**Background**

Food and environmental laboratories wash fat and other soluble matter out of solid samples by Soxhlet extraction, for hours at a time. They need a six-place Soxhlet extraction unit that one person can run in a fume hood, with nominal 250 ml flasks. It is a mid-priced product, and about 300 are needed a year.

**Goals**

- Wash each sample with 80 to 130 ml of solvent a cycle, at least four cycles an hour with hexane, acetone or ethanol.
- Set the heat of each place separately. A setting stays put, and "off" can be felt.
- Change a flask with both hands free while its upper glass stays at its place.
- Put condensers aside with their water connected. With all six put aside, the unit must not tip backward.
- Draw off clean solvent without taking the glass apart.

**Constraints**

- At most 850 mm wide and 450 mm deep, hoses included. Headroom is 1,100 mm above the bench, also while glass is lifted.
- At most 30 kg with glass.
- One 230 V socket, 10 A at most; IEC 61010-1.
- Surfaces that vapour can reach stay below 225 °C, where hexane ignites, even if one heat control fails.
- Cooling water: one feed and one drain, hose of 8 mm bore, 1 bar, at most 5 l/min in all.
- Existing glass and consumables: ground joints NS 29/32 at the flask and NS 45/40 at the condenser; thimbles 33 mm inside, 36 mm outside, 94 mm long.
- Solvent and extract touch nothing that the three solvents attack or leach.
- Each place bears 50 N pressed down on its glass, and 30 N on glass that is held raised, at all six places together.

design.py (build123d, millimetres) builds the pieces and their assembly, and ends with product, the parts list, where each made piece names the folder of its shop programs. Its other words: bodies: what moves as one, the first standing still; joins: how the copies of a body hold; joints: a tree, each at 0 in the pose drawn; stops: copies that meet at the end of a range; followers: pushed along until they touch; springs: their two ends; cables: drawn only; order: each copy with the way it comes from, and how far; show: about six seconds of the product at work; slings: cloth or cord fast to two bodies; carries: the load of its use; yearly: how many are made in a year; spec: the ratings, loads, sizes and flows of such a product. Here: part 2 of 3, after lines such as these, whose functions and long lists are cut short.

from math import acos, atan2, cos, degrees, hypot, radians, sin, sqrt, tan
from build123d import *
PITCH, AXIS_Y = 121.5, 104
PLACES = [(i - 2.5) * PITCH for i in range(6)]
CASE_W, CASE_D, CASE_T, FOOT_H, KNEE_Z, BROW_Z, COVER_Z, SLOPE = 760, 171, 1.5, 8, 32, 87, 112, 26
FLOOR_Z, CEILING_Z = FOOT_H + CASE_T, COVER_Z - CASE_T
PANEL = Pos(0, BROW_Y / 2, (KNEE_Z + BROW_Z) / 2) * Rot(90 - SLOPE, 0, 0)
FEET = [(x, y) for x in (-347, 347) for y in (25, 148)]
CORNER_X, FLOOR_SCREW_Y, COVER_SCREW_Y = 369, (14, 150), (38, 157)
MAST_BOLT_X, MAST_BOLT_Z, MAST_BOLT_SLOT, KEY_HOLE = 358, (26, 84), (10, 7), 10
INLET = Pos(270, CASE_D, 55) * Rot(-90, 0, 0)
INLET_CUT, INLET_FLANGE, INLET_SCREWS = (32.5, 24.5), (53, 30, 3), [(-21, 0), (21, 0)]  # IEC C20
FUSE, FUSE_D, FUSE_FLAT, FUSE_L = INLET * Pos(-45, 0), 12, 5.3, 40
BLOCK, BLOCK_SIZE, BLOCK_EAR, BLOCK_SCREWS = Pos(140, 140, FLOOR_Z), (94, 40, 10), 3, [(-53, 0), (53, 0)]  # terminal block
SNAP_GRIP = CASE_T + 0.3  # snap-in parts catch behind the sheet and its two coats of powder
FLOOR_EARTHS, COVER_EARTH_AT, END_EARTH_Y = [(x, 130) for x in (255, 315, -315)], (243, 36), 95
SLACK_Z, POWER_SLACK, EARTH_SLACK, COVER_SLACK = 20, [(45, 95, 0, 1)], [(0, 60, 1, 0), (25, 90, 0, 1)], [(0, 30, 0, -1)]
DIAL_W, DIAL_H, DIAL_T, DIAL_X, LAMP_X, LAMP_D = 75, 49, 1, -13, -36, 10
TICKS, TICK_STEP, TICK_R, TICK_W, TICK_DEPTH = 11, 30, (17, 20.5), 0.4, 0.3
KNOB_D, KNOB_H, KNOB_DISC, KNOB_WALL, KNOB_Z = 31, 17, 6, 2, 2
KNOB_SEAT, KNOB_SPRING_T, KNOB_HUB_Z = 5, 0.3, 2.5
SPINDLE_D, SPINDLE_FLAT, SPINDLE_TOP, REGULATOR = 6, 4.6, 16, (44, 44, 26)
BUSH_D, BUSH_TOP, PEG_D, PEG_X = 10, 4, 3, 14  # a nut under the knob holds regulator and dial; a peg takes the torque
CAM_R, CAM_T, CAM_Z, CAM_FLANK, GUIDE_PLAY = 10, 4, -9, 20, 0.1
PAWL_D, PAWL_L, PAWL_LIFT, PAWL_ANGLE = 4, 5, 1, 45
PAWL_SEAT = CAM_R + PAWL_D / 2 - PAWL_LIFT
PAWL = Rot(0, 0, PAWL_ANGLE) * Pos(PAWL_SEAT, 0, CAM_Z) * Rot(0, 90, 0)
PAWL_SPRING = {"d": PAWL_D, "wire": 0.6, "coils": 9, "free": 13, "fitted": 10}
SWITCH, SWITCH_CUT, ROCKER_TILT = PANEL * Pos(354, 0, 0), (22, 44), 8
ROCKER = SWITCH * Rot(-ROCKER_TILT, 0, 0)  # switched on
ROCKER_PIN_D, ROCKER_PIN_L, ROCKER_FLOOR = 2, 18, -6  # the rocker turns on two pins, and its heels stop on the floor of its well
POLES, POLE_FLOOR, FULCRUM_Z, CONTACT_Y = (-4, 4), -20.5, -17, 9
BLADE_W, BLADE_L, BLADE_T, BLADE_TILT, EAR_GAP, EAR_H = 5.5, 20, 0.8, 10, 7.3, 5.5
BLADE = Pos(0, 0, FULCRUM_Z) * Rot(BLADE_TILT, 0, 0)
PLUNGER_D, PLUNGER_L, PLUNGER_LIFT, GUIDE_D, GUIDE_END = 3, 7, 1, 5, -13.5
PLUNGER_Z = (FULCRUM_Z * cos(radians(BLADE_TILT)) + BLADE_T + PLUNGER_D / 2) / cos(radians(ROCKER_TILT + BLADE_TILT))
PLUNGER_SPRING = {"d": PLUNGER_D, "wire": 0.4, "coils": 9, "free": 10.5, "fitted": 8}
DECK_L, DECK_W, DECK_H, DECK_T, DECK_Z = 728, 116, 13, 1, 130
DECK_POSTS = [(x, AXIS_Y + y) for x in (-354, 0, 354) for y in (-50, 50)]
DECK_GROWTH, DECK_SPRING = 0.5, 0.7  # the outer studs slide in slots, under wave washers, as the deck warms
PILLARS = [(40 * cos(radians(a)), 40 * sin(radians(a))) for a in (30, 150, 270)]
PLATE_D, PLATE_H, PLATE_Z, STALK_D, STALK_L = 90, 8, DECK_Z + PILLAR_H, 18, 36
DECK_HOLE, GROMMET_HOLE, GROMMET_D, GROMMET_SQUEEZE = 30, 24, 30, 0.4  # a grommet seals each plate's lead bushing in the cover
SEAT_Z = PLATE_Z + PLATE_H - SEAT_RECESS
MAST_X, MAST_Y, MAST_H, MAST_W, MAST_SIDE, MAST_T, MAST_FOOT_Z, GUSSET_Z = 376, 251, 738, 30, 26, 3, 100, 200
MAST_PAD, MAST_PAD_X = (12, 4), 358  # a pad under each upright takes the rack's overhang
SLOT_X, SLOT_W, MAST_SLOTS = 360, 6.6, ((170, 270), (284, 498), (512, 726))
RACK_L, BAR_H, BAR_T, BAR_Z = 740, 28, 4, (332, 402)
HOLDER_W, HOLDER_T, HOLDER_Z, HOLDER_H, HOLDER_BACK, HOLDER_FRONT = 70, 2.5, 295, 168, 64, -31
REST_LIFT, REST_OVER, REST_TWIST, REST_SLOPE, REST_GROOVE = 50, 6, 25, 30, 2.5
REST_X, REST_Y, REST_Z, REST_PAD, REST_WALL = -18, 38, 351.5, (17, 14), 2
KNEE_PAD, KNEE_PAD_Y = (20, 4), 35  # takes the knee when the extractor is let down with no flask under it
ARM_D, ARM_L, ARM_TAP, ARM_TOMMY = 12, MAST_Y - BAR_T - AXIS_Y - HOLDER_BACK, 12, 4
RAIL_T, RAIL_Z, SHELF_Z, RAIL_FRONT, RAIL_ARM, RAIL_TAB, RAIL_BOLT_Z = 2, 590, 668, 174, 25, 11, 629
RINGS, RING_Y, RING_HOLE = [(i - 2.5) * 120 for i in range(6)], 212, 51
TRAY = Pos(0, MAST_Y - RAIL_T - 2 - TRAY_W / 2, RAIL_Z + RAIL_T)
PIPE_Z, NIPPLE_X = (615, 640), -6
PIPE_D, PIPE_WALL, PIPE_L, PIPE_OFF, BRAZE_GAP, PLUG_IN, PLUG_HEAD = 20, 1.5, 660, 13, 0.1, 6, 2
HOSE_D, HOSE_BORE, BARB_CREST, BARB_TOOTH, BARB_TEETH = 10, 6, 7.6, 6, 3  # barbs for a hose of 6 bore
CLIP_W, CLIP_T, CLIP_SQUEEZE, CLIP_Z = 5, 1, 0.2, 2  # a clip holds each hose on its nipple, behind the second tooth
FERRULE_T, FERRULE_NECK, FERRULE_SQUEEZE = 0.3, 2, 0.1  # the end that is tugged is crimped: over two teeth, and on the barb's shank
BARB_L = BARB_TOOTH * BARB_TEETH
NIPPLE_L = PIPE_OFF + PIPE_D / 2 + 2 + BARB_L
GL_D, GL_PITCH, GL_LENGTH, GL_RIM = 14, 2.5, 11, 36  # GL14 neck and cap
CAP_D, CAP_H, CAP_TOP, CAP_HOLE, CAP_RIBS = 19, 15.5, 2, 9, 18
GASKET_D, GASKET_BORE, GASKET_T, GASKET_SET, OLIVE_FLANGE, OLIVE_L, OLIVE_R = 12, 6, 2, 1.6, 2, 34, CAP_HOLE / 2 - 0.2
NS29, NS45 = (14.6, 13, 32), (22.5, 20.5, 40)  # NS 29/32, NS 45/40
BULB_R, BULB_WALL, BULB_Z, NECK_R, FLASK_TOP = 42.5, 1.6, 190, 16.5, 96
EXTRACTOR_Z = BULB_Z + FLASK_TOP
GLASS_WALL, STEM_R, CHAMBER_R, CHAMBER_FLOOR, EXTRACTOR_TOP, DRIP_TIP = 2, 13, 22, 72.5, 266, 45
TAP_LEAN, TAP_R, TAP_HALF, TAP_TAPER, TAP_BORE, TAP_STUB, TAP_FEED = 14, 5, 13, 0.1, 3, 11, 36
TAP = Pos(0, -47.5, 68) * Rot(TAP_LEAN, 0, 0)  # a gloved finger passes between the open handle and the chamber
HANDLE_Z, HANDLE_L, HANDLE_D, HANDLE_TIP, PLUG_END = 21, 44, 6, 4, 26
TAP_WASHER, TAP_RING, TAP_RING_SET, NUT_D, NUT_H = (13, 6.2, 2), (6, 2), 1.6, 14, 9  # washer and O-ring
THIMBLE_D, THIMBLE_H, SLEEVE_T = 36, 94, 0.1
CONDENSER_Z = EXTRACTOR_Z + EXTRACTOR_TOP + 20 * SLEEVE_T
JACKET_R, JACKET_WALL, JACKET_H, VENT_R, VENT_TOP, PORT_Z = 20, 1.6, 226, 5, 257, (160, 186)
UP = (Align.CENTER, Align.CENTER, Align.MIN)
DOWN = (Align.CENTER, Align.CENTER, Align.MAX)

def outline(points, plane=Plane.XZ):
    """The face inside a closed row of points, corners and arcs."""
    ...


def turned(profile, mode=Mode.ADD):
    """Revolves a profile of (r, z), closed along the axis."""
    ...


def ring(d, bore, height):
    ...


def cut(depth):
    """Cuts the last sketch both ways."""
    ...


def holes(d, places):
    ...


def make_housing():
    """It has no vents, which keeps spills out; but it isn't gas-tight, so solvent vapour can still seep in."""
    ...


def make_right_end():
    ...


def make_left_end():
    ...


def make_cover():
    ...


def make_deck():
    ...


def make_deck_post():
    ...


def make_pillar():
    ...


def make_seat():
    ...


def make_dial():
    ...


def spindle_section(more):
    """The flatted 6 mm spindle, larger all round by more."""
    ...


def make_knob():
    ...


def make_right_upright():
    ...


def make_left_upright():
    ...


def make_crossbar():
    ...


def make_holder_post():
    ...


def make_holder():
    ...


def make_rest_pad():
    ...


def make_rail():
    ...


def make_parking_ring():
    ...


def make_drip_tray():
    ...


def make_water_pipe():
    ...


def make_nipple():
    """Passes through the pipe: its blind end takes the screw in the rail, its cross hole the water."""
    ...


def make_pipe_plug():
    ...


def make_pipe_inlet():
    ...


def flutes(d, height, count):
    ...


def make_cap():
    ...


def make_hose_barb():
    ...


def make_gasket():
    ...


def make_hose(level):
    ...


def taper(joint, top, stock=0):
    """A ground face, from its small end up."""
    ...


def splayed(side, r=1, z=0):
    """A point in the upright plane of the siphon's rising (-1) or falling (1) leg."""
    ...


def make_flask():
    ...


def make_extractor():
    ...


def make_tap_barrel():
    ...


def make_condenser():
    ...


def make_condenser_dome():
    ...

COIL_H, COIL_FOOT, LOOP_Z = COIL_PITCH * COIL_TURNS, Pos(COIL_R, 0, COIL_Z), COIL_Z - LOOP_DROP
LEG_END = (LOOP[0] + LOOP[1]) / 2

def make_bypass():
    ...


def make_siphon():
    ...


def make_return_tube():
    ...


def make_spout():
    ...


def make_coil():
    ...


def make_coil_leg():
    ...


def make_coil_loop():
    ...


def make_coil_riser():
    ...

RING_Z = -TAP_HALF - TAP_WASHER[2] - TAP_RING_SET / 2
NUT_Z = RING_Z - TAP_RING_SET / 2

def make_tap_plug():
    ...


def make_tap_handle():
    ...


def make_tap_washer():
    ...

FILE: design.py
def make_tap_nut():
    with BuildPart() as part:
        turned([(NUT_D / 2, 0), (NUT_D / 2 - 0.2, NUT_H, 1), (3, NUT_H)])
        Hole(3)
        with Locations((0, 0, 2)):
            flutes(NUT_D, NUT_H - 2, 14)
    return part.part


# ---- Bought parts

def make_thimble():
    r = THIMBLE_D / 2
    with BuildPart() as part:
        turned([(0, 0), (r, 0, 15), (r, THIMBLE_H)])
        turned([(0, 1.5), (r - 1.5, 1.5, 13.5), (r - 1.5, THIMBLE_H)], Mode.SUBTRACT)
    return part.part


def make_joint_sleeve():
    with BuildPart() as part:
        turned(taper(NS45, 0))
        turned(taper(NS45, 0, -SLEEVE_T), Mode.SUBTRACT)
    return part.part


def tabs(places):
    """6.3 mm tabs, 8 long, hanging from the places."""
    with Locations(*places):
        Box(0.8, 6.3, 8, align=DOWN)


def catches(width, height, z):
    """Snap barbs on two sides of a body, catching below z."""
    extrude(outline([(-height / 2, z - 5), (height / 2, z - 5), (height / 2 + 0.6, z), (-height / 2 - 0.6, z)], Plane.YZ), width / 2, both=True)


PLATE_TABS = [(6.5 * cos(radians(a)), 6.5 * sin(radians(a)), -STALK_L) for a in (210, 90, 330)]  # live, earth, neutral
REGULATOR_TABS = [(x, y, -CASE_T - REGULATOR[2]) for y in (-14, 0, 14) for x in (-12, 12)]  # mains, lamp, load
LAMP_TABS = [(x, 0, -25) for x in (-3, 3)]
SWITCH_TABS = [(x, y, -22) for y in (-12, 12) for x in (-6, 6)]
INLET_TABS = [(x, 0, -25) for x in (-10, 0, 10)]
FUSE_TABS = [(x, 0, -FUSE_L) for x in (-4, 4)]
BLOCK_TABS = [[(x, y, -BLOCK_SIZE[2]) for x in range(-40, 41, 10)] for y in (13, 0, -13)]  # live, neutral, earth


def make_hotplate():
    with BuildPart() as part:
        turned([(STALK_D / 2, -STALK_L), (STALK_D / 2, -4), (32, -4), (34, 0), (PLATE_D / 2, 0), (PLATE_D / 2, PLATE_H - 1), (PLATE_D / 2 - 1, PLATE_H)])
        with Locations(*PILLARS):
            Cylinder(1.5, 7, align=UP, mode=Mode.SUBTRACT)
        tabs([Location(at, degrees(atan2(at[1], at[0]))) for at in PLATE_TABS])
    return part.part


def make_grommet():
    bore, groove, r = STALK_D / 2 - GROMMET_SQUEEZE, (GROMMET_HOLE + GROMMET_SQUEEZE) / 2, GROMMET_D / 2
    with BuildPart() as part:
        revolve(outline([(bore, -CASE_T - 3), (groove - 0.5, -CASE_T - 3), (groove + 1.2, -CASE_T), (groove, -CASE_T), (groove, 0), (r, 0), (r, 1.5), (bore + 2, 5), (bore, 5)]), Axis.Z)
    return part.part


def make_regulator():
    with BuildPart() as part:
        with Locations((0, 0, -CASE_T)):
            Box(*REGULATOR, align=DOWN)
            Cylinder(BUSH_D / 2, CASE_T + BUSH_TOP, align=UP)
            with Locations((PEG_X, 0)):
                Cylinder(PEG_D / 2, CASE_T - 0.2, align=UP)
            Cylinder(SPINDLE_D / 2 + 0.05, 30, mode=Mode.SUBTRACT)
        with Locations((0, 0, CAM_Z)):
            Cylinder(CAM_R + 3 * GUIDE_PLAY, CAM_T + 4 * GUIDE_PLAY, mode=Mode.SUBTRACT)
        with Locations(PAWL * Pos(0, 0, -PAWL_D)):
            Cylinder((PAWL_D + GUIDE_PLAY) / 2, PAWL_D + PAWL_L + PAWL_SPRING["fitted"], align=UP, mode=Mode.SUBTRACT)
        tabs(REGULATOR_TABS)
    return part.part


def make_knob_spring():
    """A split sleeve of spring steel; its lances, which bite the knob, and its bowed flat are drawn plain"""
    with BuildPart() as part:
        extrude(spindle_section(KNOB_SPRING_T + 0.02), KNOB_SEAT)
        extrude(spindle_section(-0.02), KNOB_SEAT, mode=Mode.SUBTRACT)
        with Locations((0, -SPINDLE_D / 2)):
            Box(0.6, 2, KNOB_SEAT, align=UP, mode=Mode.SUBTRACT)
    return part.part


def make_regulator_spindle():
    """With its detent cam; the cams that set the bimetal and work the contacts are left out"""
    root = PAWL_SEAT - PAWL_D / 2 / cos(radians(CAM_FLANK))
    mouth = (CAM_R - root) / tan(radians(CAM_FLANK))
    with BuildPart() as part:
        turned([(SPINDLE_D / 2, -CASE_T - 15), (SPINDLE_D / 2, SPINDLE_TOP)])
        with Locations((0, SPINDLE_FLAT, BUSH_TOP)):
            Box(SPINDLE_D, SPINDLE_D, SPINDLE_TOP, align=UP, mode=Mode.SUBTRACT)
        with BuildSketch(Plane.XY.offset(CAM_Z).rotated((0, 0, PAWL_ANGLE))):
            Circle(CAM_R)
            Polygon((root, 0), (CAM_R, -mouth), (CAM_R, mouth), align=None, mode=Mode.SUBTRACT)
        extrude(amount=CAM_T / 2, both=True)
    return part.part


def plunger(d, length):
    """A pin with a round nose about the origin; its spring bears on the flat end."""
    with BuildPart() as part:
        turned([(0, -d / 2), (d / 2, 0, d / sqrt(8), -d / sqrt(8)), (d / 2, length)])
    return part.part


def coil_spring(spring):
    return ring(spring["d"], spring["d"] - 2 * spring["wire"], spring["fitted"])


def make_lamp():
    r, behind = LAMP_D / 2, -SNAP_GRIP
    with BuildPart() as part:
        turned([(r, -25), (r, behind - 5), (r + 0.45, behind), (r, behind), (r, DIAL_T), (r + 1.2, DIAL_T), (r + 1, DIAL_T + 3, 1.5), (0, DIAL_T + 3.5)])
        tabs(LAMP_TABS)
    return part.part


def make_switch():
    """Each blade's fixed contact, fulcrum and rest are drawn as one with the case"""
    contact = (BLADE * Pos(0, -CONTACT_Y)).position
    with BuildPart() as part:
        with BuildSketch():
            RectangleRounded(SWITCH_CUT[0] + 3, SWITCH_CUT[1] + 4, 1)
        extrude(amount=3, taper=15)
        Box(*SWITCH_CUT, 22, align=DOWN)
        catches(10, SWITCH_CUT[1], -SNAP_GRIP)
        with Locations((0, 0, ROCKER_FLOOR)):
            Box(15.2, 30, 9, align=UP, mode=Mode.SUBTRACT)
        Cylinder((ROCKER_PIN_D + GUIDE_PLAY) / 2, ROCKER_PIN_L + 2 * GUIDE_PLAY, rotation=(0, 90, 0), mode=Mode.SUBTRACT)
        for x in POLES:
            with Locations((x, 0, POLE_FLOOR)):
                Box(BLADE_W + 2 * GUIDE_PLAY, BLADE_L + 2 * GUIDE_PLAY, ROCKER_FLOOR - POLE_FLOOR, align=UP, mode=Mode.SUBTRACT)
            for y, z in ((contact.Y, contact.Z), (0, FULCRUM_Z), (-contact.Y, contact.Z)):
                extrude(outline([(y - 1, POLE_FLOOR), (y + 1, POLE_FLOOR), (y, z)], Plane.YZ.offset(x)), BLADE_W / 2, both=True)
        tabs(SWITCH_TABS)
    return part.part


def make_rocker():
    heel = (ROCKER_FLOOR + 14 * sin(radians(ROCKER_TILT))) / cos(radians(ROCKER_TILT))
    with BuildPart() as part:
        extrude(outline([(-14, heel), (0, -5.9), (14, heel), (14, 6.5, 0.8), (0, 4.5, 30), (-14, 6.5, 0.8)], Plane.YZ), 7.5, both=True)
        Cylinder(ROCKER_PIN_D / 2, ROCKER_PIN_L, rotation=(0, 90, 0))
        with Locations(*[(x, 0, GUIDE_END) for x in POLES]):
            Cylinder(GUIDE_D / 2, -GUIDE_END, align=UP)
            Cylinder((PLUNGER_D + GUIDE_PLAY) / 2, PLUNGER_Z + PLUNGER_L + PLUNGER_SPRING["fitted"] - GUIDE_END, align=UP, mode=Mode.SUBTRACT)
    return part.part


def make_contact_blade():
    """If the contact sticks, the plunger's guide meets an ear and forces the blade over."""
    with BuildPart() as part:
        Box(BLADE_W, BLADE_L, BLADE_T, align=UP)
        with GridLocations(0, EAR_GAP + BLADE_T, 1, 2):
            Box(BLADE_W, BLADE_T, EAR_H, align=UP)
    return part.part


def make_mains_inlet():
    """IEC C20; the detachable cord is not drawn"""
    with BuildPart() as part:
        Box(*INLET_FLANGE, align=UP)
        Box(*INLET_CUT, 25, align=DOWN)
        with BuildSketch():
            holes(3.4, INLET_SCREWS)
        cut(INLET_FLANGE[2])
        with BuildSketch(Plane.XY.offset(INLET_FLANGE[2])):
            RectangleRounded(29, 21, 3)
        extrude(amount=-21, mode=Mode.SUBTRACT)
        for x, y, length in ((-6.5, 4, 16), (6.5, 4, 16), (0, -4, 19)):
            with Locations((x, y, INLET_FLANGE[2] - 21)):
                Box(5, 2, length, align=UP)
        tabs(INLET_TABS)
    return part.part


def make_fuse_holder():
    """Its cap and the fuse inside are drawn as one with it"""
    with BuildPart() as part:
        turned([(FUSE_D / 2 - 0.7, -FUSE_L), (FUSE_D / 2 - 0.7, -10), (FUSE_D / 2, -10), (FUSE_D / 2, 0), (8, 0), (8, 2), (6.5, 2), (6, 10)])
        with Locations((0, -FUSE_FLAT - FUSE_D / 2, 0)):
            Box(FUSE_D, FUSE_D, 10, align=DOWN, mode=Mode.SUBTRACT)
        tabs(FUSE_TABS)
    return part.part


def make_terminal_block():
    with BuildPart() as part:
        Box(*BLOCK_SIZE, align=DOWN)
        Box(2 * BLOCK_SCREWS[1][0] + 12, 12, BLOCK_EAR, align=DOWN)
        with BuildSketch():
            holes(4.5, BLOCK_SCREWS)
        cut(BLOCK_EAR)
        tabs([at for pole in BLOCK_TABS for at in pole])
    return part.part


def make_hose_clip():
    """Its ratchet jaws are drawn plain"""
    r = HOSE_D / 2 - CLIP_SQUEEZE
    with BuildPart() as part:
        Cylinder(r + CLIP_T, CLIP_W, align=UP)
        with Locations((0, r + CLIP_T)):
            Box(6, 3, CLIP_W, align=UP)
        Hole(r)
    return part.part


def make_hose_ferrule():
    """As crimped; its shoulder lies at the end of the barb's shank."""
    r, top = HOSE_D / 2 - FERRULE_SQUEEZE, 2 * BARB_TOOTH
    with BuildPart() as part:
        turned([(OLIVE_R + FERRULE_T, -FERRULE_NECK), (OLIVE_R + FERRULE_T, 0), (r + FERRULE_T, 0), (r + FERRULE_T, top)])
        turned([(OLIVE_R, -FERRULE_NECK), (OLIVE_R, FERRULE_T), (r, FERRULE_T), (r, top)], Mode.SUBTRACT)
    return part.part


def make_foot():
    with BuildPart() as part:
        with BuildSketch():
            RectangleRounded(28, 28, 4)
        extrude(amount=-FOOT_H, taper=12)
        turned([(4.5, -FOOT_H), (4.5, -3.5), (2.2, -3.5), (2.2, 0)], Mode.SUBTRACT)
    return part.part


def screw(d, length, head, high):
    """ISO 7380 button head."""
    with BuildPart() as part:
        turned([(d / 2, -length), (d / 2, 0), (head / 2, 0), (head / 2, 0.15 * high), (0.2 * head, high, 0.38 * head, 0.68 * high)])
        with BuildSketch(Plane.XY.offset(high)):
            RegularPolygon(0.31 * d, 6, major_radius=False)
        cut(0.55 * high)
    return part.part


def cap_screw(d, length, head, key):
    """ISO 4762 socket head."""
    with BuildPart() as part:
        turned([(d / 2, -length), (d / 2, 0), (head / 2, 0), (head / 2, d)])
        with BuildSketch(Plane.XY.offset(d)):
            RegularPolygon(key / 2, 6, major_radius=False)
        cut(0.55 * d)
    return part.part


def hexagon(flats, high, bore):
    with BuildPart() as part:
        with BuildSketch():
            RegularPolygon(flats / 2, 6, major_radius=False)
        extrude(amount=high)
        Hole(bore / 2)
    return part.part


def clinch_nut(d, shank, body, high):
    with BuildPart() as part:
        turned([(shank / 2, -0.9), (shank / 2, 0), (body / 2, 0), (body / 2, high)])
        Hole(d / 2)
    return part.part


def stud(d, length):
    return Cylinder(d / 2, length, align=UP)


# ---- Places

FRONT, BACK, UNDER, LEFT, RIGHT = Rot(90, 0, 0), Rot(-90, 0, 0), Rot(180, 0, 0), Rot(0, -90, 0), Rot(0, 90, 0)
SIDES, SIX = (1, -1), range(1, 7)


def row(z):
    return [Pos(x, AXIS_Y, z) for x in PLACES]


CONTROLS = [PANEL * Pos(x, 0, 0) for x in PLACES]
PAWLS = [p * PAWL for p in CONTROLS]
PLUNGERS, BLADES = [ROCKER * Pos(x, 0, PLUNGER_Z) for x in POLES], [SWITCH * Pos(x, 0) * BLADE for x in POLES]
TAPS = [p * TAP for p in row(EXTRACTOR_Z)]
PORTS = [p * Pos(0, GL_RIM, z) * BACK for p in row(CONDENSER_Z) for z in PORT_Z]
PIPES = [Pos(NIPPLE_X, MAST_Y + PIPE_OFF, z) for z in PIPE_Z]
NIPPLES = [Pos(x + NIPPLE_X, MAST_Y, z) * BACK for z in PIPE_Z for x in PLACES]
ARMS = [Pos(x, AXIS_Y + HOLDER_BACK, z) * FRONT for x in PLACES for z in BAR_Z]
FLOOR_SCREWS = [Pos(s * CORNER_X, y, FOOT_H) * UNDER for s in SIDES for y in FLOOR_SCREW_Y]
COVER_SCREWS = [Pos(s * CORNER_X, y, COVER_Z) for s in SIDES for y in COVER_SCREW_Y]
MAST_BOLTS = [Pos(s * MAST_BOLT_X, CASE_D, z) * BACK for s in SIDES for z in MAST_BOLT_Z]
RACK_BOLTS = [Pos(s * SLOT_X, MAST_Y, z) * BACK for z in (*BAR_Z, RAIL_BOLT_Z) for s in SIDES]
EARTHS = [*[Pos(x, y, FOOT_H) for x, y in FLOOR_EARTHS], Pos(*COVER_EARTH_AT, COVER_Z) * UNDER, *[Pos(s * CORNER_X, END_EARTH_Y, FLOOR_Z) for s in SIDES]]


def copies(piece, places, z=0, turn=Rot()):
    return [place * Pos(0, 0, z) * turn * piece for place in places]


if __name__ == "__main__":
    plate_feet = [p * Pos(u, v) for p in row(DECK_Z) for u, v in PILLARS]
    posts, feet = [Pos(x, y, COVER_Z) for x, y in DECK_POSTS], [Pos(x, y, FOOT_H) for x, y in FEET]
    inlet_screws, block_screws = [INLET * Pos(*at) for at in INLET_SCREWS], [BLOCK * Pos(*at) for at in BLOCK_SCREWS]
    clinch_m4 = clinch_nut(4, 5.4, 7.9, 2)
    assembly = Compound(children=[
        make_housing(),  # Housing-1
        make_right_end(),  # Right end-1
        make_left_end(),  # Left end-1
        Pos(0, 0, COVER_Z) * make_cover(),  # Cover-1
        *copies(make_grommet(), row(COVER_Z)),  # Grommet
        *copies(clinch_m4, FLOOR_SCREWS + COVER_SCREWS, -2 * CASE_T, UNDER),  # Clinch nut M4
        *copies(clinch_m4, feet, CASE_T),  # Clinch nut M4
        *copies(clinch_nut(6, 8.7, 11, 4), MAST_BOLTS, -2 * CASE_T, UNDER),  # Clinch nut M6
        *copies(screw(4, 6, 7.6, 2.2), FLOOR_SCREWS + COVER_SCREWS),  # Case screw
        *copies(make_foot(), feet),  # Foot
        *copies(screw(4, 8, 7.6, 2.2), feet, -3.5, UNDER),  # Foot screw
        *copies(stud(4, 12), EARTHS),  # Earth stud
        *copies(ring(9, 4.3, 0.8), EARTHS, CASE_T),  # Earth lug
        *copies(hexagon(7, 3.2, 4), EARTHS, CASE_T + 0.8),  # Earth nut
        INLET * make_mains_inlet(),  # Mains inlet-1
        *copies(screw(3, 10, 5.7, 1.65), inlet_screws, INLET_FLANGE[2]),  # Inlet screw
        *copies(hexagon(5.5, 2.4, 3), inlet_screws, -CASE_T, UNDER),  # Inlet nut
        FUSE * make_fuse_holder(),  # Fuse holder-1
        FUSE * Pos(0, 0, -CASE_T) * UNDER * hexagon(16, 3, FUSE_D),  # Fuse holder nut-1
        BLOCK * UNDER * make_terminal_block(),  # Terminal block-1
        *copies(screw(4, 10, 7.6, 2.2), block_screws, -CASE_T, UNDER),  # Block screw
        *copies(hexagon(7, 3.2, 4), block_screws, BLOCK_EAR),  # Block nut
        SWITCH * make_switch(),  # Main switch-1
        ROCKER * make_rocker(),  # Rocker-1
        *copies(plunger(PLUNGER_D, PLUNGER_L), PLUNGERS),  # Rocker plunger
        *copies(coil_spring(PLUNGER_SPRING), PLUNGERS, PLUNGER_L),  # Rocker spring
        *copies(make_contact_blade(), BLADES),  # Contact blade
        *copies(make_regulator(), CONTROLS),  # Regulator
        *copies(make_regulator_spindle(), CONTROLS),  # Regulator spindle
        *copies(plunger(PAWL_D, PAWL_L), PAWLS),  # Detent pawl
        *copies(coil_spring(PAWL_SPRING), PAWLS, PAWL_L),  # Detent spring
        *copies(make_dial(), CONTROLS),  # Dial
        *copies(hexagon(14, 2.5, BUSH_D), CONTROLS, DIAL_T),  # Regulator nut
        *copies(make_lamp(), [p * Pos(LAMP_X, 0) for p in CONTROLS]),  # Lamp
        *copies(make_knob(), CONTROLS, KNOB_Z),  # Knob
        *copies(make_knob_spring(), CONTROLS, SPINDLE_TOP - KNOB_SEAT),  # Knob spring
        Pos(0, AXIS_Y, DECK_Z) * make_deck(),  # Deck-1
        *copies(stud(3, 25), posts, DECK_Z - COVER_Z, UNDER),  # Deck stud
        *copies(make_deck_post(), posts),  # Deck post
        *copies(ring(7, 3.2, 0.5), posts, -CASE_T, UNDER),  # Deck washer
        *copies(hexagon(5.5, 4, 3), posts, -CASE_T - DECK_SPRING, UNDER),  # Deck nut
        *copies(make_pillar(), plate_feet),  # Pillar
        *copies(screw(3, 12, 5.7, 1.65), plate_feet, -DECK_T, UNDER),  # Hotplate screw
        *copies(make_hotplate(), row(PLATE_Z)),  # Hotplate
        *copies(make_seat(), row(SEAT_Z)),  # Seat
        make_right_upright(),  # Right upright-1
        make_left_upright(),  # Left upright-1
        *copies(Cylinder(MAST_PAD[0] / 2, MAST_PAD[1], align=DOWN), [Pos(s * MAST_PAD_X, MAST_Y - MAST_PAD[0]) for s in SIDES], MAST_PAD[1]),  # Upright pad
        *copies(ring(12, 6.4, 1.6), MAST_BOLTS, MAST_T),  # Upright washer
        *copies(cap_screw(6, 12, 10, 5), MAST_BOLTS, MAST_T + 1.6),  # Upright bolt
        *copies(make_crossbar(), [Pos(0, MAST_Y, z) * FRONT for z in BAR_Z]),  # Crossbar
        *copies(screw(6, 16, 10.5, 3.3), RACK_BOLTS, MAST_T + 1.6),  # Rack screw
        *copies(ring(12, 6.4, 1.6), RACK_BOLTS, MAST_T),  # Rack washer
        *copies(hexagon(10, 5.2, 6), RACK_BOLTS[:4], -BAR_T, UNDER),  # Crossbar nut
        *copies(ring(12, 6.4, 1.6), RACK_BOLTS[4:], -RAIL_T, UNDER),  # Rail washer
        *copies(hexagon(10, 5.2, 6), RACK_BOLTS[4:], -RAIL_T - 1.6, UNDER),  # Rail nut
        *copies(make_holder_post(), ARMS, -ARM_L),  # Holder post
        *copies(screw(5, 12, 9.5, 2.75), ARMS, -ARM_L - BAR_T, UNDER),  # Post screw
        *copies(make_holder(), row(HOLDER_Z)),  # Holder
        *copies(make_rest_pad(), [p * Pos(REST_X, REST_Y) for p in row(REST_Z)]),  # Rest pad
        *copies(Cylinder(KNEE_PAD[0] / 2, KNEE_PAD[1], align=DOWN), [p * Pos(0, KNEE_PAD_Y) for p in row(HOLDER_Z)], HOLDER_T, UNDER),  # Knee pad
        *copies(ring(10, 5.3, 1), ARMS, HOLDER_T),  # Holder washer
        *copies(screw(5, 12, 9.5, 2.75), ARMS, HOLDER_T + 1),  # Holder screw
        make_rail(),  # Rail-1
        *copies(make_parking_ring(), [Pos(x, RING_Y, SHELF_Z) for x in RINGS], turn=Rot(0, 0, 90)),  # Parking ring
        TRAY * make_drip_tray(),  # Drip tray-1
        *copies(make_water_pipe(), PIPES),  # Water pipe
        *copies(make_pipe_plug(), [p * RIGHT for p in PIPES], PIPE_L / 2),  # Pipe plug
        *copies(make_pipe_inlet(), [p * LEFT for p in PIPES], PIPE_L / 2),  # Pipe inlet
        *copies(make_nipple(), NIPPLES),  # Nipple
        *copies(screw(3, 6, 5.7, 1.65), NIPPLES, -RAIL_T, UNDER),  # Pipe screw
        *copies(make_flask(), row(BULB_Z)),  # Flask
        *copies(make_extractor(), row(EXTRACTOR_Z)),  # Extractor
        *copies(make_bypass(), row(EXTRACTOR_Z)),  # Bypass
        *copies(make_siphon(), row(EXTRACTOR_Z)),  # Siphon
        *copies(make_return_tube(), row(EXTRACTOR_Z)),  # Return tube
        *copies(make_tap_barrel(), TAPS),  # Tap barrel
        *copies(make_spout(), TAPS),  # Spout
        *copies(make_tap_plug(), TAPS),  # Tap plug
        *copies(make_tap_handle(), TAPS, HANDLE_Z, RIGHT),  # Tap handle
        *copies(make_tap_washer(), TAPS, -TAP_HALF, UNDER),  # Tap washer
        *copies(Torus(sum(TAP_RING) / 2, TAP_RING[1] / 2), TAPS, RING_Z),  # Tap O-ring
        *copies(make_tap_nut(), TAPS, NUT_Z, UNDER),  # Tap nut
        *copies(make_thimble(), row(EXTRACTOR_Z + CHAMBER_FLOOR)),  # Thimble
        *copies(make_joint_sleeve(), row(EXTRACTOR_Z + EXTRACTOR_TOP)),  # Joint sleeve
        *copies(make_condenser(), row(CONDENSER_Z)),  # Condenser
        *copies(make_condenser_dome(), row(CONDENSER_Z)),  # Condenser dome
        *copies(make_coil(), [p * COIL_FOOT for p in row(CONDENSER_Z)]),  # Coil
        *copies(make_coil_leg(), row(CONDENSER_Z)),  # Coil leg
        *copies(make_coil_loop(), row(CONDENSER_Z)),  # Coil loop
        *copies(make_coil_riser(), row(CONDENSER_Z)),  # Coil riser
        *copies(make_gasket(), PORTS, (GASKET_SET - GASKET_T) / 2),  # Gasket
        *copies(make_hose_barb(), PORTS, GASKET_SET),  # Hose barb
        *copies(make_cap(), PORTS, GASKET_SET + OLIVE_FLANGE + CAP_TOP - CAP_H),  # Cap
        *copies(make_hose(0), [Pos(x, 0) for x in PLACES]),  # Supply hose
        *copies(make_hose(1), [Pos(x, 0) for x in PLACES]),  # Return hose
        *copies(make_hose_ferrule(), PORTS, GASKET_SET + OLIVE_L - BARB_L),  # Hose ferrule
        *copies(make_hose_clip(), NIPPLES, NIPPLE_L - BARB_L + CLIP_Z),  # Hose clip
    ])


def made(name, material, finish, **more):
    return {name: {"folder": name.lower().replace(" ", "_"), "material": material, "finish": finish, **more}}


def thread(d, pitch, start, end, male=False):
    return {"male": male, "d": d, "pitch": pitch, "from": start, "to": end}


def spring_rating(d, wire, coils, free, fitted):
    rate = 81500 * wire ** 4 / (8 * coils * (d - wire) ** 3)
    return f"{rate:.2f} N/mm, free length {free}"


GLASS, STEEL, STRONG, INOX = "borosilicate glass 3.3", "steel DC01", "structural steel S355", "stainless steel 304"
RED, BLACK = "#d22d18 paint", "#242424 paint"
REGULATOR_UNIT = f"energy regulator 230 V 13 A, two-pole, with pilot contact, fixing bush and off detent (spring {spring_rating(**PAWL_SPRING)})"
SWITCH_UNIT = f"lit two-pole rocker switch 250 V 16 A (springs {spring_rating(**PLUNGER_SPRING)})"

pieces = {
    **made("Housing", STEEL, RED), **made("Cover", STEEL, RED), **made("Rail", STRONG, RED),
    **made("Right end", STEEL, BLACK), **made("Left end", STEEL, BLACK), **made("Holder", STRONG, BLACK),
    **made("Right upright", STEEL, BLACK), **made("Left upright", STEEL, BLACK), **made("Crossbar", "mild steel S235", BLACK),
    **made("Deck", INOX, "stainless steel"), **made("Deck post", INOX, "stainless steel"), **made("Pillar", INOX, "stainless steel"),
    **made("Seat", "aluminium 6061-T6", "aluminium"),
    **made("Holder post", "aluminium 6061-T6", "aluminium"),
    **made("Dial", "aluminium 5052-H32", "#3a3b3f anodised aluminium"), **made("Knob", "PA6 V0", "black plastic"),
    **made("Parking ring", "PP", "black plastic"), **made("Drip tray", "PP", "black plastic"), **made("Rest pad", "silicone", "black rubber"),
    **made("Water pipe", INOX, "stainless steel"), **made("Nipple", INOX, "stainless steel"),
    **made("Pipe plug", INOX, "stainless steel"), **made("Pipe inlet", INOX, "stainless steel"),
    **made("Flask", GLASS, "clear"), **made("Extractor", GLASS, "clear"), **made("Bypass", GLASS, "clear"), **made("Siphon", GLASS, "clear"),
    **made("Return tube", GLASS, "clear"), **made("Tap barrel", GLASS, "clear"), **made("Spout", GLASS, "clear"),
    **made("Coil", GLASS, "clear"), **made("Coil leg", GLASS, "clear"), **made("Coil loop", GLASS, "clear"),
    **made("Coil riser", GLASS, "clear"), **made("Condenser dome", GLASS, "clear"),
    **made("Condenser", GLASS, "clear", threads=[thread(GL_D, GL_PITCH, (0, GL_RIM, z), (0, GL_RIM - GL_LENGTH, z), male=True) for z in PORT_Z]),
    **made("Cap", "PBT-GF30", "#b3161c plastic", threads=[thread(GL_D, GL_PITCH, (0, 0, 0), (0, 0, CAP_H - CAP_TOP - 2))]),
    **made("Hose barb", "PP", "white plastic"), **made("Gasket", "silicone", "white rubber"),
    **made("Tap plug", "PTFE", "white plastic", threads=[thread(6, 1, (0, 0, -PLUG_END), (0, 0, NUT_Z + 1), male=True)]),
    **made("Tap washer", "PP", "white plastic"), **made("Tap handle", "acetal (POM)", "#c4161c plastic"),
    **made("Tap nut", "PP", "#c4161c plastic", threads=[thread(6, 1, (0, 0, 0), (0, 0, NUT_H))]),
    "Tap O-ring": {"bought": "ORING 6x2", "material": "rubber FFKM"},
    "Thimble": {"bought": "extraction thimble 33 x 94", "material": "cellulose card", "finish": "#f1efe4 plastic", "grams": 4, "prop": True},
    "Joint sleeve": {"bought": "PTFE joint sleeve NS 45/40", "material": "PTFE", "finish": "#d5d8d2 plastic", "grams": 1},
    **{name: {"bought": "silicone hose 6 x 10", "material": "silicone", "finish": "#deded6 rubber", "flexible": True, "tube": HOSE_D, "grams": 22} for name in ("Supply hose", "Return hose")},
    "Hose clip": {"bought": "snap-grip hose clip 9 to 11", "material": "PA6", "finish": "#deded6 plastic", "grams": 0.3},
    "Hose ferrule": {"bought": "crimp ferrule for hose of 10", "material": INOX, "finish": "stainless steel", "grams": 1},
    "Grommet": {"bought": "sealing grommet for a hole of 24 and a bushing of 18", "material": "silicone", "finish": "black rubber", "grams": 3},
    "Hotplate": {"bought": "cast-iron hotplate 90 mm 230 V 360 W with thermostat 190 C and thermal cut-out 215 C", "material": "cast iron", "finish": "blackened steel", "grams": 450,
                 "threads": [thread(3, 0.5, (u, v, 0), (u, v, 7)) for u, v in PILLARS]},
    "Regulator": {"bought": REGULATOR_UNIT, "material": "PBT-GF30 V0", "finish": "black plastic", "grams": 55,
                  "threads": [thread(BUSH_D, 0.75, (0, 0, BUSH_TOP), (0, 0, -CASE_T), male=True)]},
    "Regulator spindle": {"bought": REGULATOR_UNIT, "material": "steel", "finish": "zinc steel", "grams": 15},
    "Detent pawl": {"bought": REGULATOR_UNIT, "material": "PA6 V0", "finish": "white plastic", "grams": 0.1},
    "Detent spring": {"bought": REGULATOR_UNIT, "material": "spring steel", "finish": "zinc steel", "grams": 0.3},
    "Regulator nut": {"bought": "panel nut M10x0.75", "material": "steel", "finish": "zinc steel", "grams": 2, "threads": [thread(BUSH_D, 0.75, (0, 0, 0), (0, 0, 2.5))]},
    "Knob spring": {"bought": "barbed knob spring clip for a 6 x 4.6 flatted spindle", "material": "spring steel", "finish": "blackened steel", "grams": 0.2},
    "Lamp": {"bought": "amber neon indicator lamp 230 V 0.3 W, snap-in", "material": "PC", "finish": "#ffb020 plastic", "grams": 4},
    "Main switch": {"bought": SWITCH_UNIT, "material": "PA6 V0", "finish": "black plastic", "grams": 18},
    "Rocker": {"bought": SWITCH_UNIT, "material": "PC", "finish": "#22b422 plastic", "grams": 3},
    "Rocker plunger": {"bought": SWITCH_UNIT, "material": "PA6 V0", "finish": "white plastic", "grams": 0.1},
    "Rocker spring": {"bought": SWITCH_UNIT, "material": "spring steel", "finish": "zinc steel", "grams": 0.1},
    "Contact blade": {"bought": SWITCH_UNIT, "material": "brass", "finish": "silver", "grams": 0.8},
    "Mains inlet": {"bought": "IEC C20 mains inlet 250 V 16 A with screw flange", "material": "PA6 V0", "finish": "black plastic", "grams": 20},
    "Fuse holder": {"bought": "panel fuse holder 250 V 16 A with fuse 6.3 x 32 T12.5A", "material": "PBT-GF30 V0", "finish": "black plastic", "grams": 12,
                    "threads": [thread(FUSE_D, 1, (0, 0, 0), (0, 0, -10), male=True)]},
    "Fuse holder nut": {"bought": "panel nut M12x1", "material": "PA6 V0", "finish": "black plastic", "grams": 1, "threads": [thread(FUSE_D, 1, (0, 0, 0), (0, 0, 3))]},
    "Terminal block": {"bought": "three-pole terminal block 250 V 16 A, nine 6.3 tabs a pole", "material": "PA6 V0", "finish": "white plastic", "grams": 60},
    "Foot": {"bought": "screw-on rubber foot 28 x 28 x 8", "material": "rubber", "finish": "black rubber", "grams": 6},
    "Earth lug": {"bought": "serrated ring terminal M4", "material": "brass", "finish": "zinc steel", "grams": 0.4},
    "Crossbar nut": {"bought": "ISO4032 M6", "finish": "blackened steel"},
    **{name: {"bought": size, "finish": "zinc steel"} for name, size in {
        "Case screw": "ISO7380 M4x6", "Hotplate screw": "ISO7380 M3x12", "Holder screw": "ISO7380 M5x12", "Pipe screw": "ISO7380 M3x6", "Rack screw": "ISO7380 M6x16"}.items()},

    **{name: {"bought": size} for name, size in {
        "Clinch nut M4": "CLINCH M4", "Clinch nut M6": "CLINCH M6", "Foot screw": "ISO7380 M4x8", "Earth stud": "STUD M4x12", "Earth nut": "ISO4032 M4",
        "Inlet screw": "ISO7380 M3x10", "Inlet nut": "ISO4032 M3", "Block screw": "ISO7380 M4x10", "Block nut": "ISO4032 M4",
        "Deck stud": "STUD M3x25", "Deck washer": "DIN137 M3", "Deck nut": "ISO10511 M3", "Upright pad": "FOOT 12x4", "Knee pad": "FOOT 20x4",
        "Upright bolt": "ISO4762 M6x12", "Upright washer": "ISO7089 M6", "Rack washer": "ISO7089 M6", "Rail washer": "ISO7089 M6", "Rail nut": "ISO4032 M6",
        "Post screw": "ISO7380 M5x12", "Holder washer": "ISO7089 M5"}.items()},
}


def named(name, count):
    return [f"{name}-{i + 1}" for i in range(count)]


def of_place(i, *names, each=1):
    return [f"{name}-{each * (i - 1) + k + 1}" for name in names for k in range(each)]


def point(place, *at):
    return tuple((place * Location(Vector(*at))).position)


EXTRACTOR_GLASS = ("Extractor", "Bypass", "Siphon", "Return tube", "Tap barrel", "Spout")
CONDENSER_GLASS = ("Condenser", "Condenser dome", "Coil", "Coil leg", "Coil loop", "Coil riser")
Z, PANEL_OUT, TAP_OUT, TAP_BACK = (0, 0, 1), tuple(PANEL.z_axis.direction), tuple(TAP.z_axis.direction), tuple(TAP.y_axis.direction)
PANEL_IN, TAP_IN, TAP_FRONT = (tuple(-Vector(v)) for v in (PANEL_OUT, TAP_OUT, TAP_BACK))

PARK_LIFT, OUT_LIFT = 170, 225  # the condenser then clears its parking ring, the extractor its holder

bodies = {"frame": ["Housing-1"], "rocker": ["Rocker-1"]}
joints = [{"name": "power", "type": "hinge", "on": "frame", "moves": "rocker", "at": point(SWITCH), "axis": (1, 0, 0), "range": [0, 2 * ROCKER_TILT],
           "holds_by": ["Rocker plunger-1", "Contact blade-1"]}]
# Studs and nuts are self-clinching (hardened ones in the stainless deck). They go in before the powder, which is masked off threads and earth faces
joins = [*[[c, "Housing-1", "snap"] for c in ("Main switch-1", *named("Lamp", 6))],
         *[[c, "Housing-1", "press"] for c in (*named("Earth stud", 3), *named("Clinch nut M4", 12)[8:])],
         *[[f"{name}-{i}", end, "press"] for end, m4, m6 in (("Right end-1", (1, 2, 5, 6), (1, 2)), ("Left end-1", (3, 4, 7, 8), (3, 4)))
           for name, numbers in (("Clinch nut M4", m4), ("Clinch nut M6", m6)) for i in numbers],
         ["Earth stud-4", "Cover-1", "press"], ["Earth stud-5", "Right end-1", "press"], ["Earth stud-6", "Left end-1", "press"],
         *[[c, "Cover-1", "snap"] for c in named("Grommet", 6)],
         ["Upright pad-1", "Right upright-1", "glue"], ["Upright pad-2", "Left upright-1", "glue"], ["Drip tray-1", "Rail-1", "rests"],
         *[[c, "Deck-1", "press"] for c in named("Deck stud", 6)],
         *[[c, "Rail-1", "snap"] for c in named("Parking ring", 6)],
         *[[c, f"Water pipe-{k}", "solder"] for k in (1, 2) for c in of_place(k, "Nipple", each=6) + of_place(k, "Pipe plug", "Pipe inlet")]]  # silver brazed by torch
slings = []
for i, x, control, tap in zip(SIX, PLACES, CONTROLS, TAPS):
    axis = (x, AXIS_Y, BULB_Z)
    bodies |= {f"knob {i}": of_place(i, "Knob", "Knob spring", "Regulator spindle"), f"flask {i}": of_place(i, "Flask"), f"thimble {i}": of_place(i, "Thimble"),
               f"extractor {i}": of_place(i, *EXTRACTOR_GLASS, "Joint sleeve"),
               f"tap {i}": of_place(i, "Tap plug", "Tap handle", "Tap washer", "Tap O-ring", "Tap nut"),
               f"condenser {i}": of_place(i, *CONDENSER_GLASS) + of_place(i, "Gasket", "Hose barb", "Hose ferrule", each=2)}
    joints += [
        {"name": f"heat {i}", "type": "hinge", "on": "frame", "moves": f"knob {i}", "at": point(control), "axis": PANEL_IN,
         "range": [0, (TICKS - 1) * TICK_STEP], "holds_by": of_place(i, "Regulator spindle", "Detent pawl")},
        # The hand holds it up only while it twists; set down to REST_LIFT, it stays in the groove of its rest pad
        {"name": f"raise extractor {i}", "type": "turn-slide", "on": "frame", "moves": f"extractor {i}", "at": axis, "axis": Z, "comes_out": True,
         "range": {"slide": [0, OUT_LIFT], "turn": [0, REST_TWIST]}, "after": {f"raise extractor {i}.slide": REST_LIFT + REST_OVER},
         "holds_by": of_place(i, "Bypass", "Rest pad")},
        # From the top of this lift the hand carries it back into its parking ring, before the thimble is lifted
        {"name": f"lift condenser {i}", "type": "slide", "on": f"extractor {i}", "moves": f"condenser {i}", "at": axis, "axis": Z, "range": [0, PARK_LIFT], "loose": True},
        {"name": f"lift thimble {i}", "type": "slide", "on": f"extractor {i}", "moves": f"thimble {i}", "at": axis, "axis": Z, "range": [0, 195], "loose": True,
         "after": {f"lift condenser {i}": PARK_LIFT}},
        {"name": f"drain {i}", "type": "hinge", "on": f"extractor {i}", "moves": f"tap {i}", "at": point(tap), "axis": TAP_OUT,
         "holds_by": of_place(i, "Tap plug", "Tap barrel")},
        # The flask lies free in its seat, like a ball; this is the way that it is taken out
        {"name": f"tip flask {i}", "type": "hinge", "on": "frame", "moves": f"flask {i}", "at": axis, "axis": (1, 0, 0), "range": [0, 45],
         "after": {f"raise extractor {i}.slide": REST_LIFT, f"raise extractor {i}.turn": REST_TWIST}, "lifts_off": True, "holds_by": "hand"}]
    joins += [[f"{a}-{i}", f"{b}-{i}", how] for a, b, how in (
        ("Knob spring", "Knob", "clamp"), ("Knob spring", "Regulator spindle", "clamp"),
        ("Seat", "Hotplate", "rests"), ("Joint sleeve", "Extractor", "rests"), ("Tap handle", "Tap plug", "press"),
        ("Rest pad", "Holder", "press"), ("Knee pad", "Holder", "glue"),
        ("Bypass", "Extractor", "weld"), ("Siphon", "Extractor", "weld"), ("Return tube", "Extractor", "weld"), ("Tap barrel", "Extractor", "weld"),
        ("Spout", "Tap barrel", "weld"), ("Coil leg", "Coil loop", "weld"), ("Coil loop", "Coil", "weld"), ("Coil riser", "Coil", "weld"),
        ("Coil leg", "Condenser", "weld"), ("Coil riser", "Condenser", "weld"), ("Condenser dome", "Condenser", "weld"))]
    for hose, port, nipple in ((f"Supply hose-{i}", 2 * i - 1, i), (f"Return hose-{i}", 2 * i, 6 + i)):
        joins += [[hose, f"Nipple-{nipple}", "clamp"], [f"Hose clip-{nipple}", hose, "clamp"], [f"Hose ferrule-{port}", f"Hose barb-{port}", "crimp"]]
    slings += [[c, "frame", f"condenser {i}"] for c in of_place(i, "Return hose", "Supply hose")]  # hoses, clipped at the rail and crimped at the condenser
for k, port in enumerate(PORTS, 1):
    bodies[f"cap {k}"] = [f"Cap-{k}"]
    joints.append({"name": f"unscrew cap {k}", "type": "screw", "on": f"condenser {(k + 1) // 2}", "moves": f"cap {k}", "at": point(port), "axis": (0, 1, 0),
                   "pitch": GL_PITCH, "range": [0, 1440], "comes_out": True})
followers, springs = [], []
for k, place in enumerate(BLADES, 1):
    bodies[f"blade {k}"] = [f"Contact blade-{k}"]
    joints.append({"name": f"blade {k}", "type": "hinge", "on": "frame", "moves": f"blade {k}", "at": point(place), "axis": (-1, 0, 0), "range": [0, 2 * BLADE_TILT]})
    followers.append({"joint": f"blade {k}", "between": [f"Contact blade-{k}", "Rocker-1"], "pushed": True})
for name, spring, track, on, places, length, fitted, lift in (
        ("Detent pawl", "Detent spring", "Regulator spindle", "frame", PAWLS, PAWL_L, PAWL_SPRING["fitted"], PAWL_LIFT),
        ("Rocker plunger", "Rocker spring", "Contact blade", "rocker", PLUNGERS, PLUNGER_L, PLUNGER_SPRING["fitted"], PLUNGER_LIFT)):
    for k, place in enumerate(places, 1):
        body = f"{name.lower()} {k}"
        bodies[body] = [f"{name}-{k}"]
        joints.append({"name": body, "type": "slide", "on": on, "moves": body, "at": point(place), "axis": tuple(place.z_axis.direction), "range": [0, lift]})
        followers.append({"joint": body, "between": of_place(k, name, track), "toward": -1})
        springs.append({"copy": f"{spring}-{k}", "from": [body, point(place, 0, 0, length)], "to": [on, point(place, 0, 0, length + fitted)]})


def lead(colour, *ends):
    """Heat-resistant flex between two tabs, each given by its part's place and its own."""
    (a, tab_a), (b, tab_b) = ends
    return {"d": 2.4, "finish": f"{colour} rubber", "through": [["frame", point(a, Vector(tab_a) - (0, 0, 6)), tuple(-a.z_axis.direction)],
                                                                 ["frame", point(b, Vector(tab_b) - (0, 0, 6)), tuple(b.z_axis.direction)]]}


def looped(cable, loop):
    """A lead with slack, so that it reaches with the cover raised; the earths come taut last."""
    start, end = cable["through"]
    side = 1 if end[1][0] > start[1][0] else -1
    return cable | {"through": [start, *[["frame", (end[1][0] + side * past, y, SLACK_Z), (side * u, v, 0)] for past, y, u, v in loop], end]}


# Inlet, fuse, two-pole switch and terminal block; from there each regulator has its own leads, and feeds its plate and lamp.
# The inlet's earth has a stud of its own in the floor. Two more feed the left end and the block, which earths cover, right end and each plate; their screws earth the deck.
PLATES, LUGS = row(PLATE_Z), [(p * Pos(4, 0, CASE_T + 0.4) * UNDER, (0, 0, 6)) for p in EARTHS]
LIVE, NEUTRAL, EARTH = ([(BLOCK * UNDER, at) for at in pole] for pole in BLOCK_TABS)
cables = [lead("green", (INLET, INLET_TABS[1]), LUGS[0]), lead("green", LUGS[2], LUGS[5]),
          *[looped(lead("green", a, (p, PLATE_TABS[1])), EARTH_SLACK) for a, p in zip(EARTH, PLATES)],
          looped(lead("green", EARTH[6], LUGS[3]), COVER_SLACK), lead("green", EARTH[7], LUGS[4]), lead("green", EARTH[8], LUGS[1]),
          lead("brown", (INLET, INLET_TABS[0]), (FUSE, FUSE_TABS[1])), lead("brown", (FUSE, FUSE_TABS[0]), (SWITCH, SWITCH_TABS[0])),
          lead("blue", (INLET, INLET_TABS[2]), (SWITCH, SWITCH_TABS[1]))]
for pole, (colour, rail) in enumerate((("brown", LIVE), ("blue", NEUTRAL))):
    cables += [lead(colour, a, b) for a, b in zip(rail, [(p, REGULATOR_TABS[pole]) for p in CONTROLS] + [(SWITCH, SWITCH_TABS[2 + pole])])]
    cables += [lead(colour, (p, REGULATOR_TABS[2 + pole]), (p * Pos(LAMP_X, 0), LAMP_TABS[pole])) for p in CONTROLS]
    cables += [looped(lead(colour, (p, REGULATOR_TABS[4 + pole]), (plate, PLATE_TABS[2 * pole])), POWER_SLACK) for p, plate in zip(CONTROLS, PLATES)]


def put(names, along=None, travel=30, **more):
    return {"put": [names] if isinstance(names, str) else names, **({"from": along, "travel": travel} if along else {}), **more}


def group(name, steps, *args, **more):
    return [{"group": name, "steps": steps}, put("@" + name, *args, **more)]


DOWNWARD, AHEAD, BEHIND = (0, 0, -1), (0, -1, 0), (0, 1, 0)


def end_steps(end, first, earth):
    nuts = [f"Clinch nut M4-{first + k}" for k in (0, 1, 4, 5)]
    return [put(end), put(nuts[:2], Z, 10), put(nuts[2:], DOWNWARD, 10), put([f"Clinch nut M6-{first + k}" for k in (0, 1)], AHEAD, 10),
            put(f"Earth stud-{earth}", DOWNWARD), put(f"Earth lug-{earth}", Z), put(f"Earth nut-{earth}", Z)]


# The leads are plugged on their tabs with the cover propped 100 above its place.
order = [
    put("Housing-1"), put(named("Clinch nut M4", 12)[8:], Z), put(named("Earth stud", 3), DOWNWARD), put(named("Earth lug", 3), Z), put(named("Earth nut", 3), Z),
    put(named("Foot", 4), DOWNWARD), put(named("Foot screw", 4), DOWNWARD),
    *group("right end", end_steps("Right end-1", 1, 5), (1, 0, 0), 50), *group("left end", end_steps("Left end-1", 3, 6), (-1, 0, 0), 50),
    put(named("Case screw", 4), DOWNWARD), put("Mains inlet-1", BEHIND, 40), put(named("Inlet screw", 2), BEHIND), put(named("Inlet nut", 2), AHEAD),
    put("Fuse holder-1", BEHIND, 60), put("Fuse holder nut-1", AHEAD, 55), put("Terminal block-1", Z, 110), put(named("Block screw", 2), DOWNWARD), put(named("Block nut", 2), Z),
    put(["Main switch-1", "Rocker-1", *of_place(1, "Rocker plunger", "Rocker spring", "Contact blade", each=2)], PANEL_OUT, 40),
    *[put(of_place(i, "Regulator", "Regulator spindle", "Detent pawl", "Detent spring"), path=[tuple(Vector(PANEL_IN) * 20), (0, 25, 0), (0, 0, 110)]) for i in SIX],
    put(named("Dial", 6), PANEL_OUT), put(named("Lamp", 6), PANEL_OUT, 40), put(named("Regulator nut", 6), PANEL_OUT),
    *[step for i in SIX for step in group(f"knob {i}", [put(f"Knob-{i}"), put(f"Knob spring-{i}", PANEL_IN)], PANEL_OUT)],
    *group("heaters", [put("Deck-1"), put(named("Deck stud", 6), Z), put(named("Pillar", 18), Z), put(named("Hotplate", 6), Z, 60),
                       put(named("Hotplate screw", 18), DOWNWARD), put(named("Deck post", 6), DOWNWARD),
                       *group("cover", [put("Cover-1"), put(named("Grommet", 6), Z), put("Earth stud-4", Z), put("Earth lug-4", DOWNWARD), put("Earth nut-4", DOWNWARD)], DOWNWARD, 50),
                       put(named("Deck washer", 6), DOWNWARD), put(named("Deck nut", 6), DOWNWARD)], Z, 40),
    put(named("Case screw", 8)[4:], Z), put(["Right upright-1", "Left upright-1"], BEHIND), put(named("Upright pad", 2), DOWNWARD),
    put(named("Upright washer", 4), BEHIND, 10), put(named("Upright bolt", 4), BEHIND, 20),  # tightened with feet and pads on a flat bench
    *group("holders", [put(named("Crossbar", 2)), put(named("Holder post", 12), AHEAD), put(named("Post screw", 12), BEHIND), put(named("Holder", 6), AHEAD),
                       put(named("Holder washer", 12), AHEAD, 10), put(named("Holder screw", 12), AHEAD, 20),
                       put(named("Rest pad", 6), AHEAD, 20), put(named("Knee pad", 6), Z, 20)], AHEAD, 40),
    *group("rail", [put("Rail-1"), put(named("Parking ring", 6), Z),
                    *[step for k in (1, 2) for step in group(f"pipe {k}", [put(f"Water pipe-{k}"), put(of_place(k, "Nipple", each=6), BEHIND),
                                                                          put(f"Pipe plug-{k}", (1, 0, 0)), put(f"Pipe inlet-{k}", (-1, 0, 0))], BEHIND)],
                    put(named("Pipe screw", 12), AHEAD, 15)], Z, 160),
    put(named("Rack washer", 6), BEHIND), put(named("Rack screw", 6), BEHIND), put(named("Rail washer", 2), AHEAD, 15),
    put(named("Crossbar nut", 4) + named("Rail nut", 2), AHEAD, 15),
    put("Drip tray-1", path=[(0, 0, 12), (0, -90, 0)]), put(named("Seat", 6), Z, 20),
    *[put(f"Flask-{i}", turn={"at": (x, AXIS_Y, BULB_Z), "axis": (1, 0, 0), "angle": 45}, path=[(0, 0, 32), (0, -110, 0)]) for i, x in zip(SIX, PLACES)],
]
for i in SIX:
    order += group(f"extractor {i}", [
        put(f"Extractor-{i}"), put(f"Return tube-{i}", path=[splayed(1, -3), (0, 0, -100)]), put(f"Siphon-{i}", BEHIND), put(f"Bypass-{i}", BEHIND),
        put(f"Tap barrel-{i}", TAP_FRONT), put(f"Spout-{i}", TAP_FRONT), put(f"Tap plug-{i}", TAP_OUT, 45), put(f"Tap handle-{i}", (1, 0, 0), 40),
        *[put(c, TAP_IN, 14) for c in of_place(i, "Tap washer", "Tap O-ring", "Tap nut")]], Z, 240)
order += [put(named("Thimble", 6), Z, 200), put(named("Joint sleeve", 6), Z, 50)]
for i in SIX:
    order += group(f"condenser {i}", [
        put(f"Condenser-{i}"), *group(f"coil {i}", [put(f"Coil-{i}"), put(f"Coil leg-{i}", path=[(-LEG_END.X / 2, -LEG_END.Y / 2, 0), (0, 0, 150)]),
                                                    put(f"Coil loop-{i}", DOWNWARD, 40), put(f"Coil riser-{i}", Z)], path=[(0, -0.5, 0), (0, 0, 210)]),
        put(f"Condenser dome-{i}", Z),
        *[put(of_place(i, name, each=2), BEHIND, 40) for name in ("Gasket", "Hose barb", "Cap")]], Z, 50)
# Cap, barb, ferrule and hose are crimped up on the bench, before the cap is screwed on; the clips are squeezed shut last
order += [put(named("Hose ferrule", 12), BEHIND, 25), put(named("Hose clip", 12), BEHIND, 20),
          put(named("Return hose", 6), BEHIND, in_place="threaded"), put(named("Supply hose", 6), BEHIND, in_place="threaded")]


def act(name, joint, end, grip, at, hold, by, curve, start=0):
    return {"act": name, "joint": joint, "from": start, "to": end, "grip": grip, "at": at, "hold": hold, "by": by, "curve": curve, "source": "worked"}


X = PLACES[5]
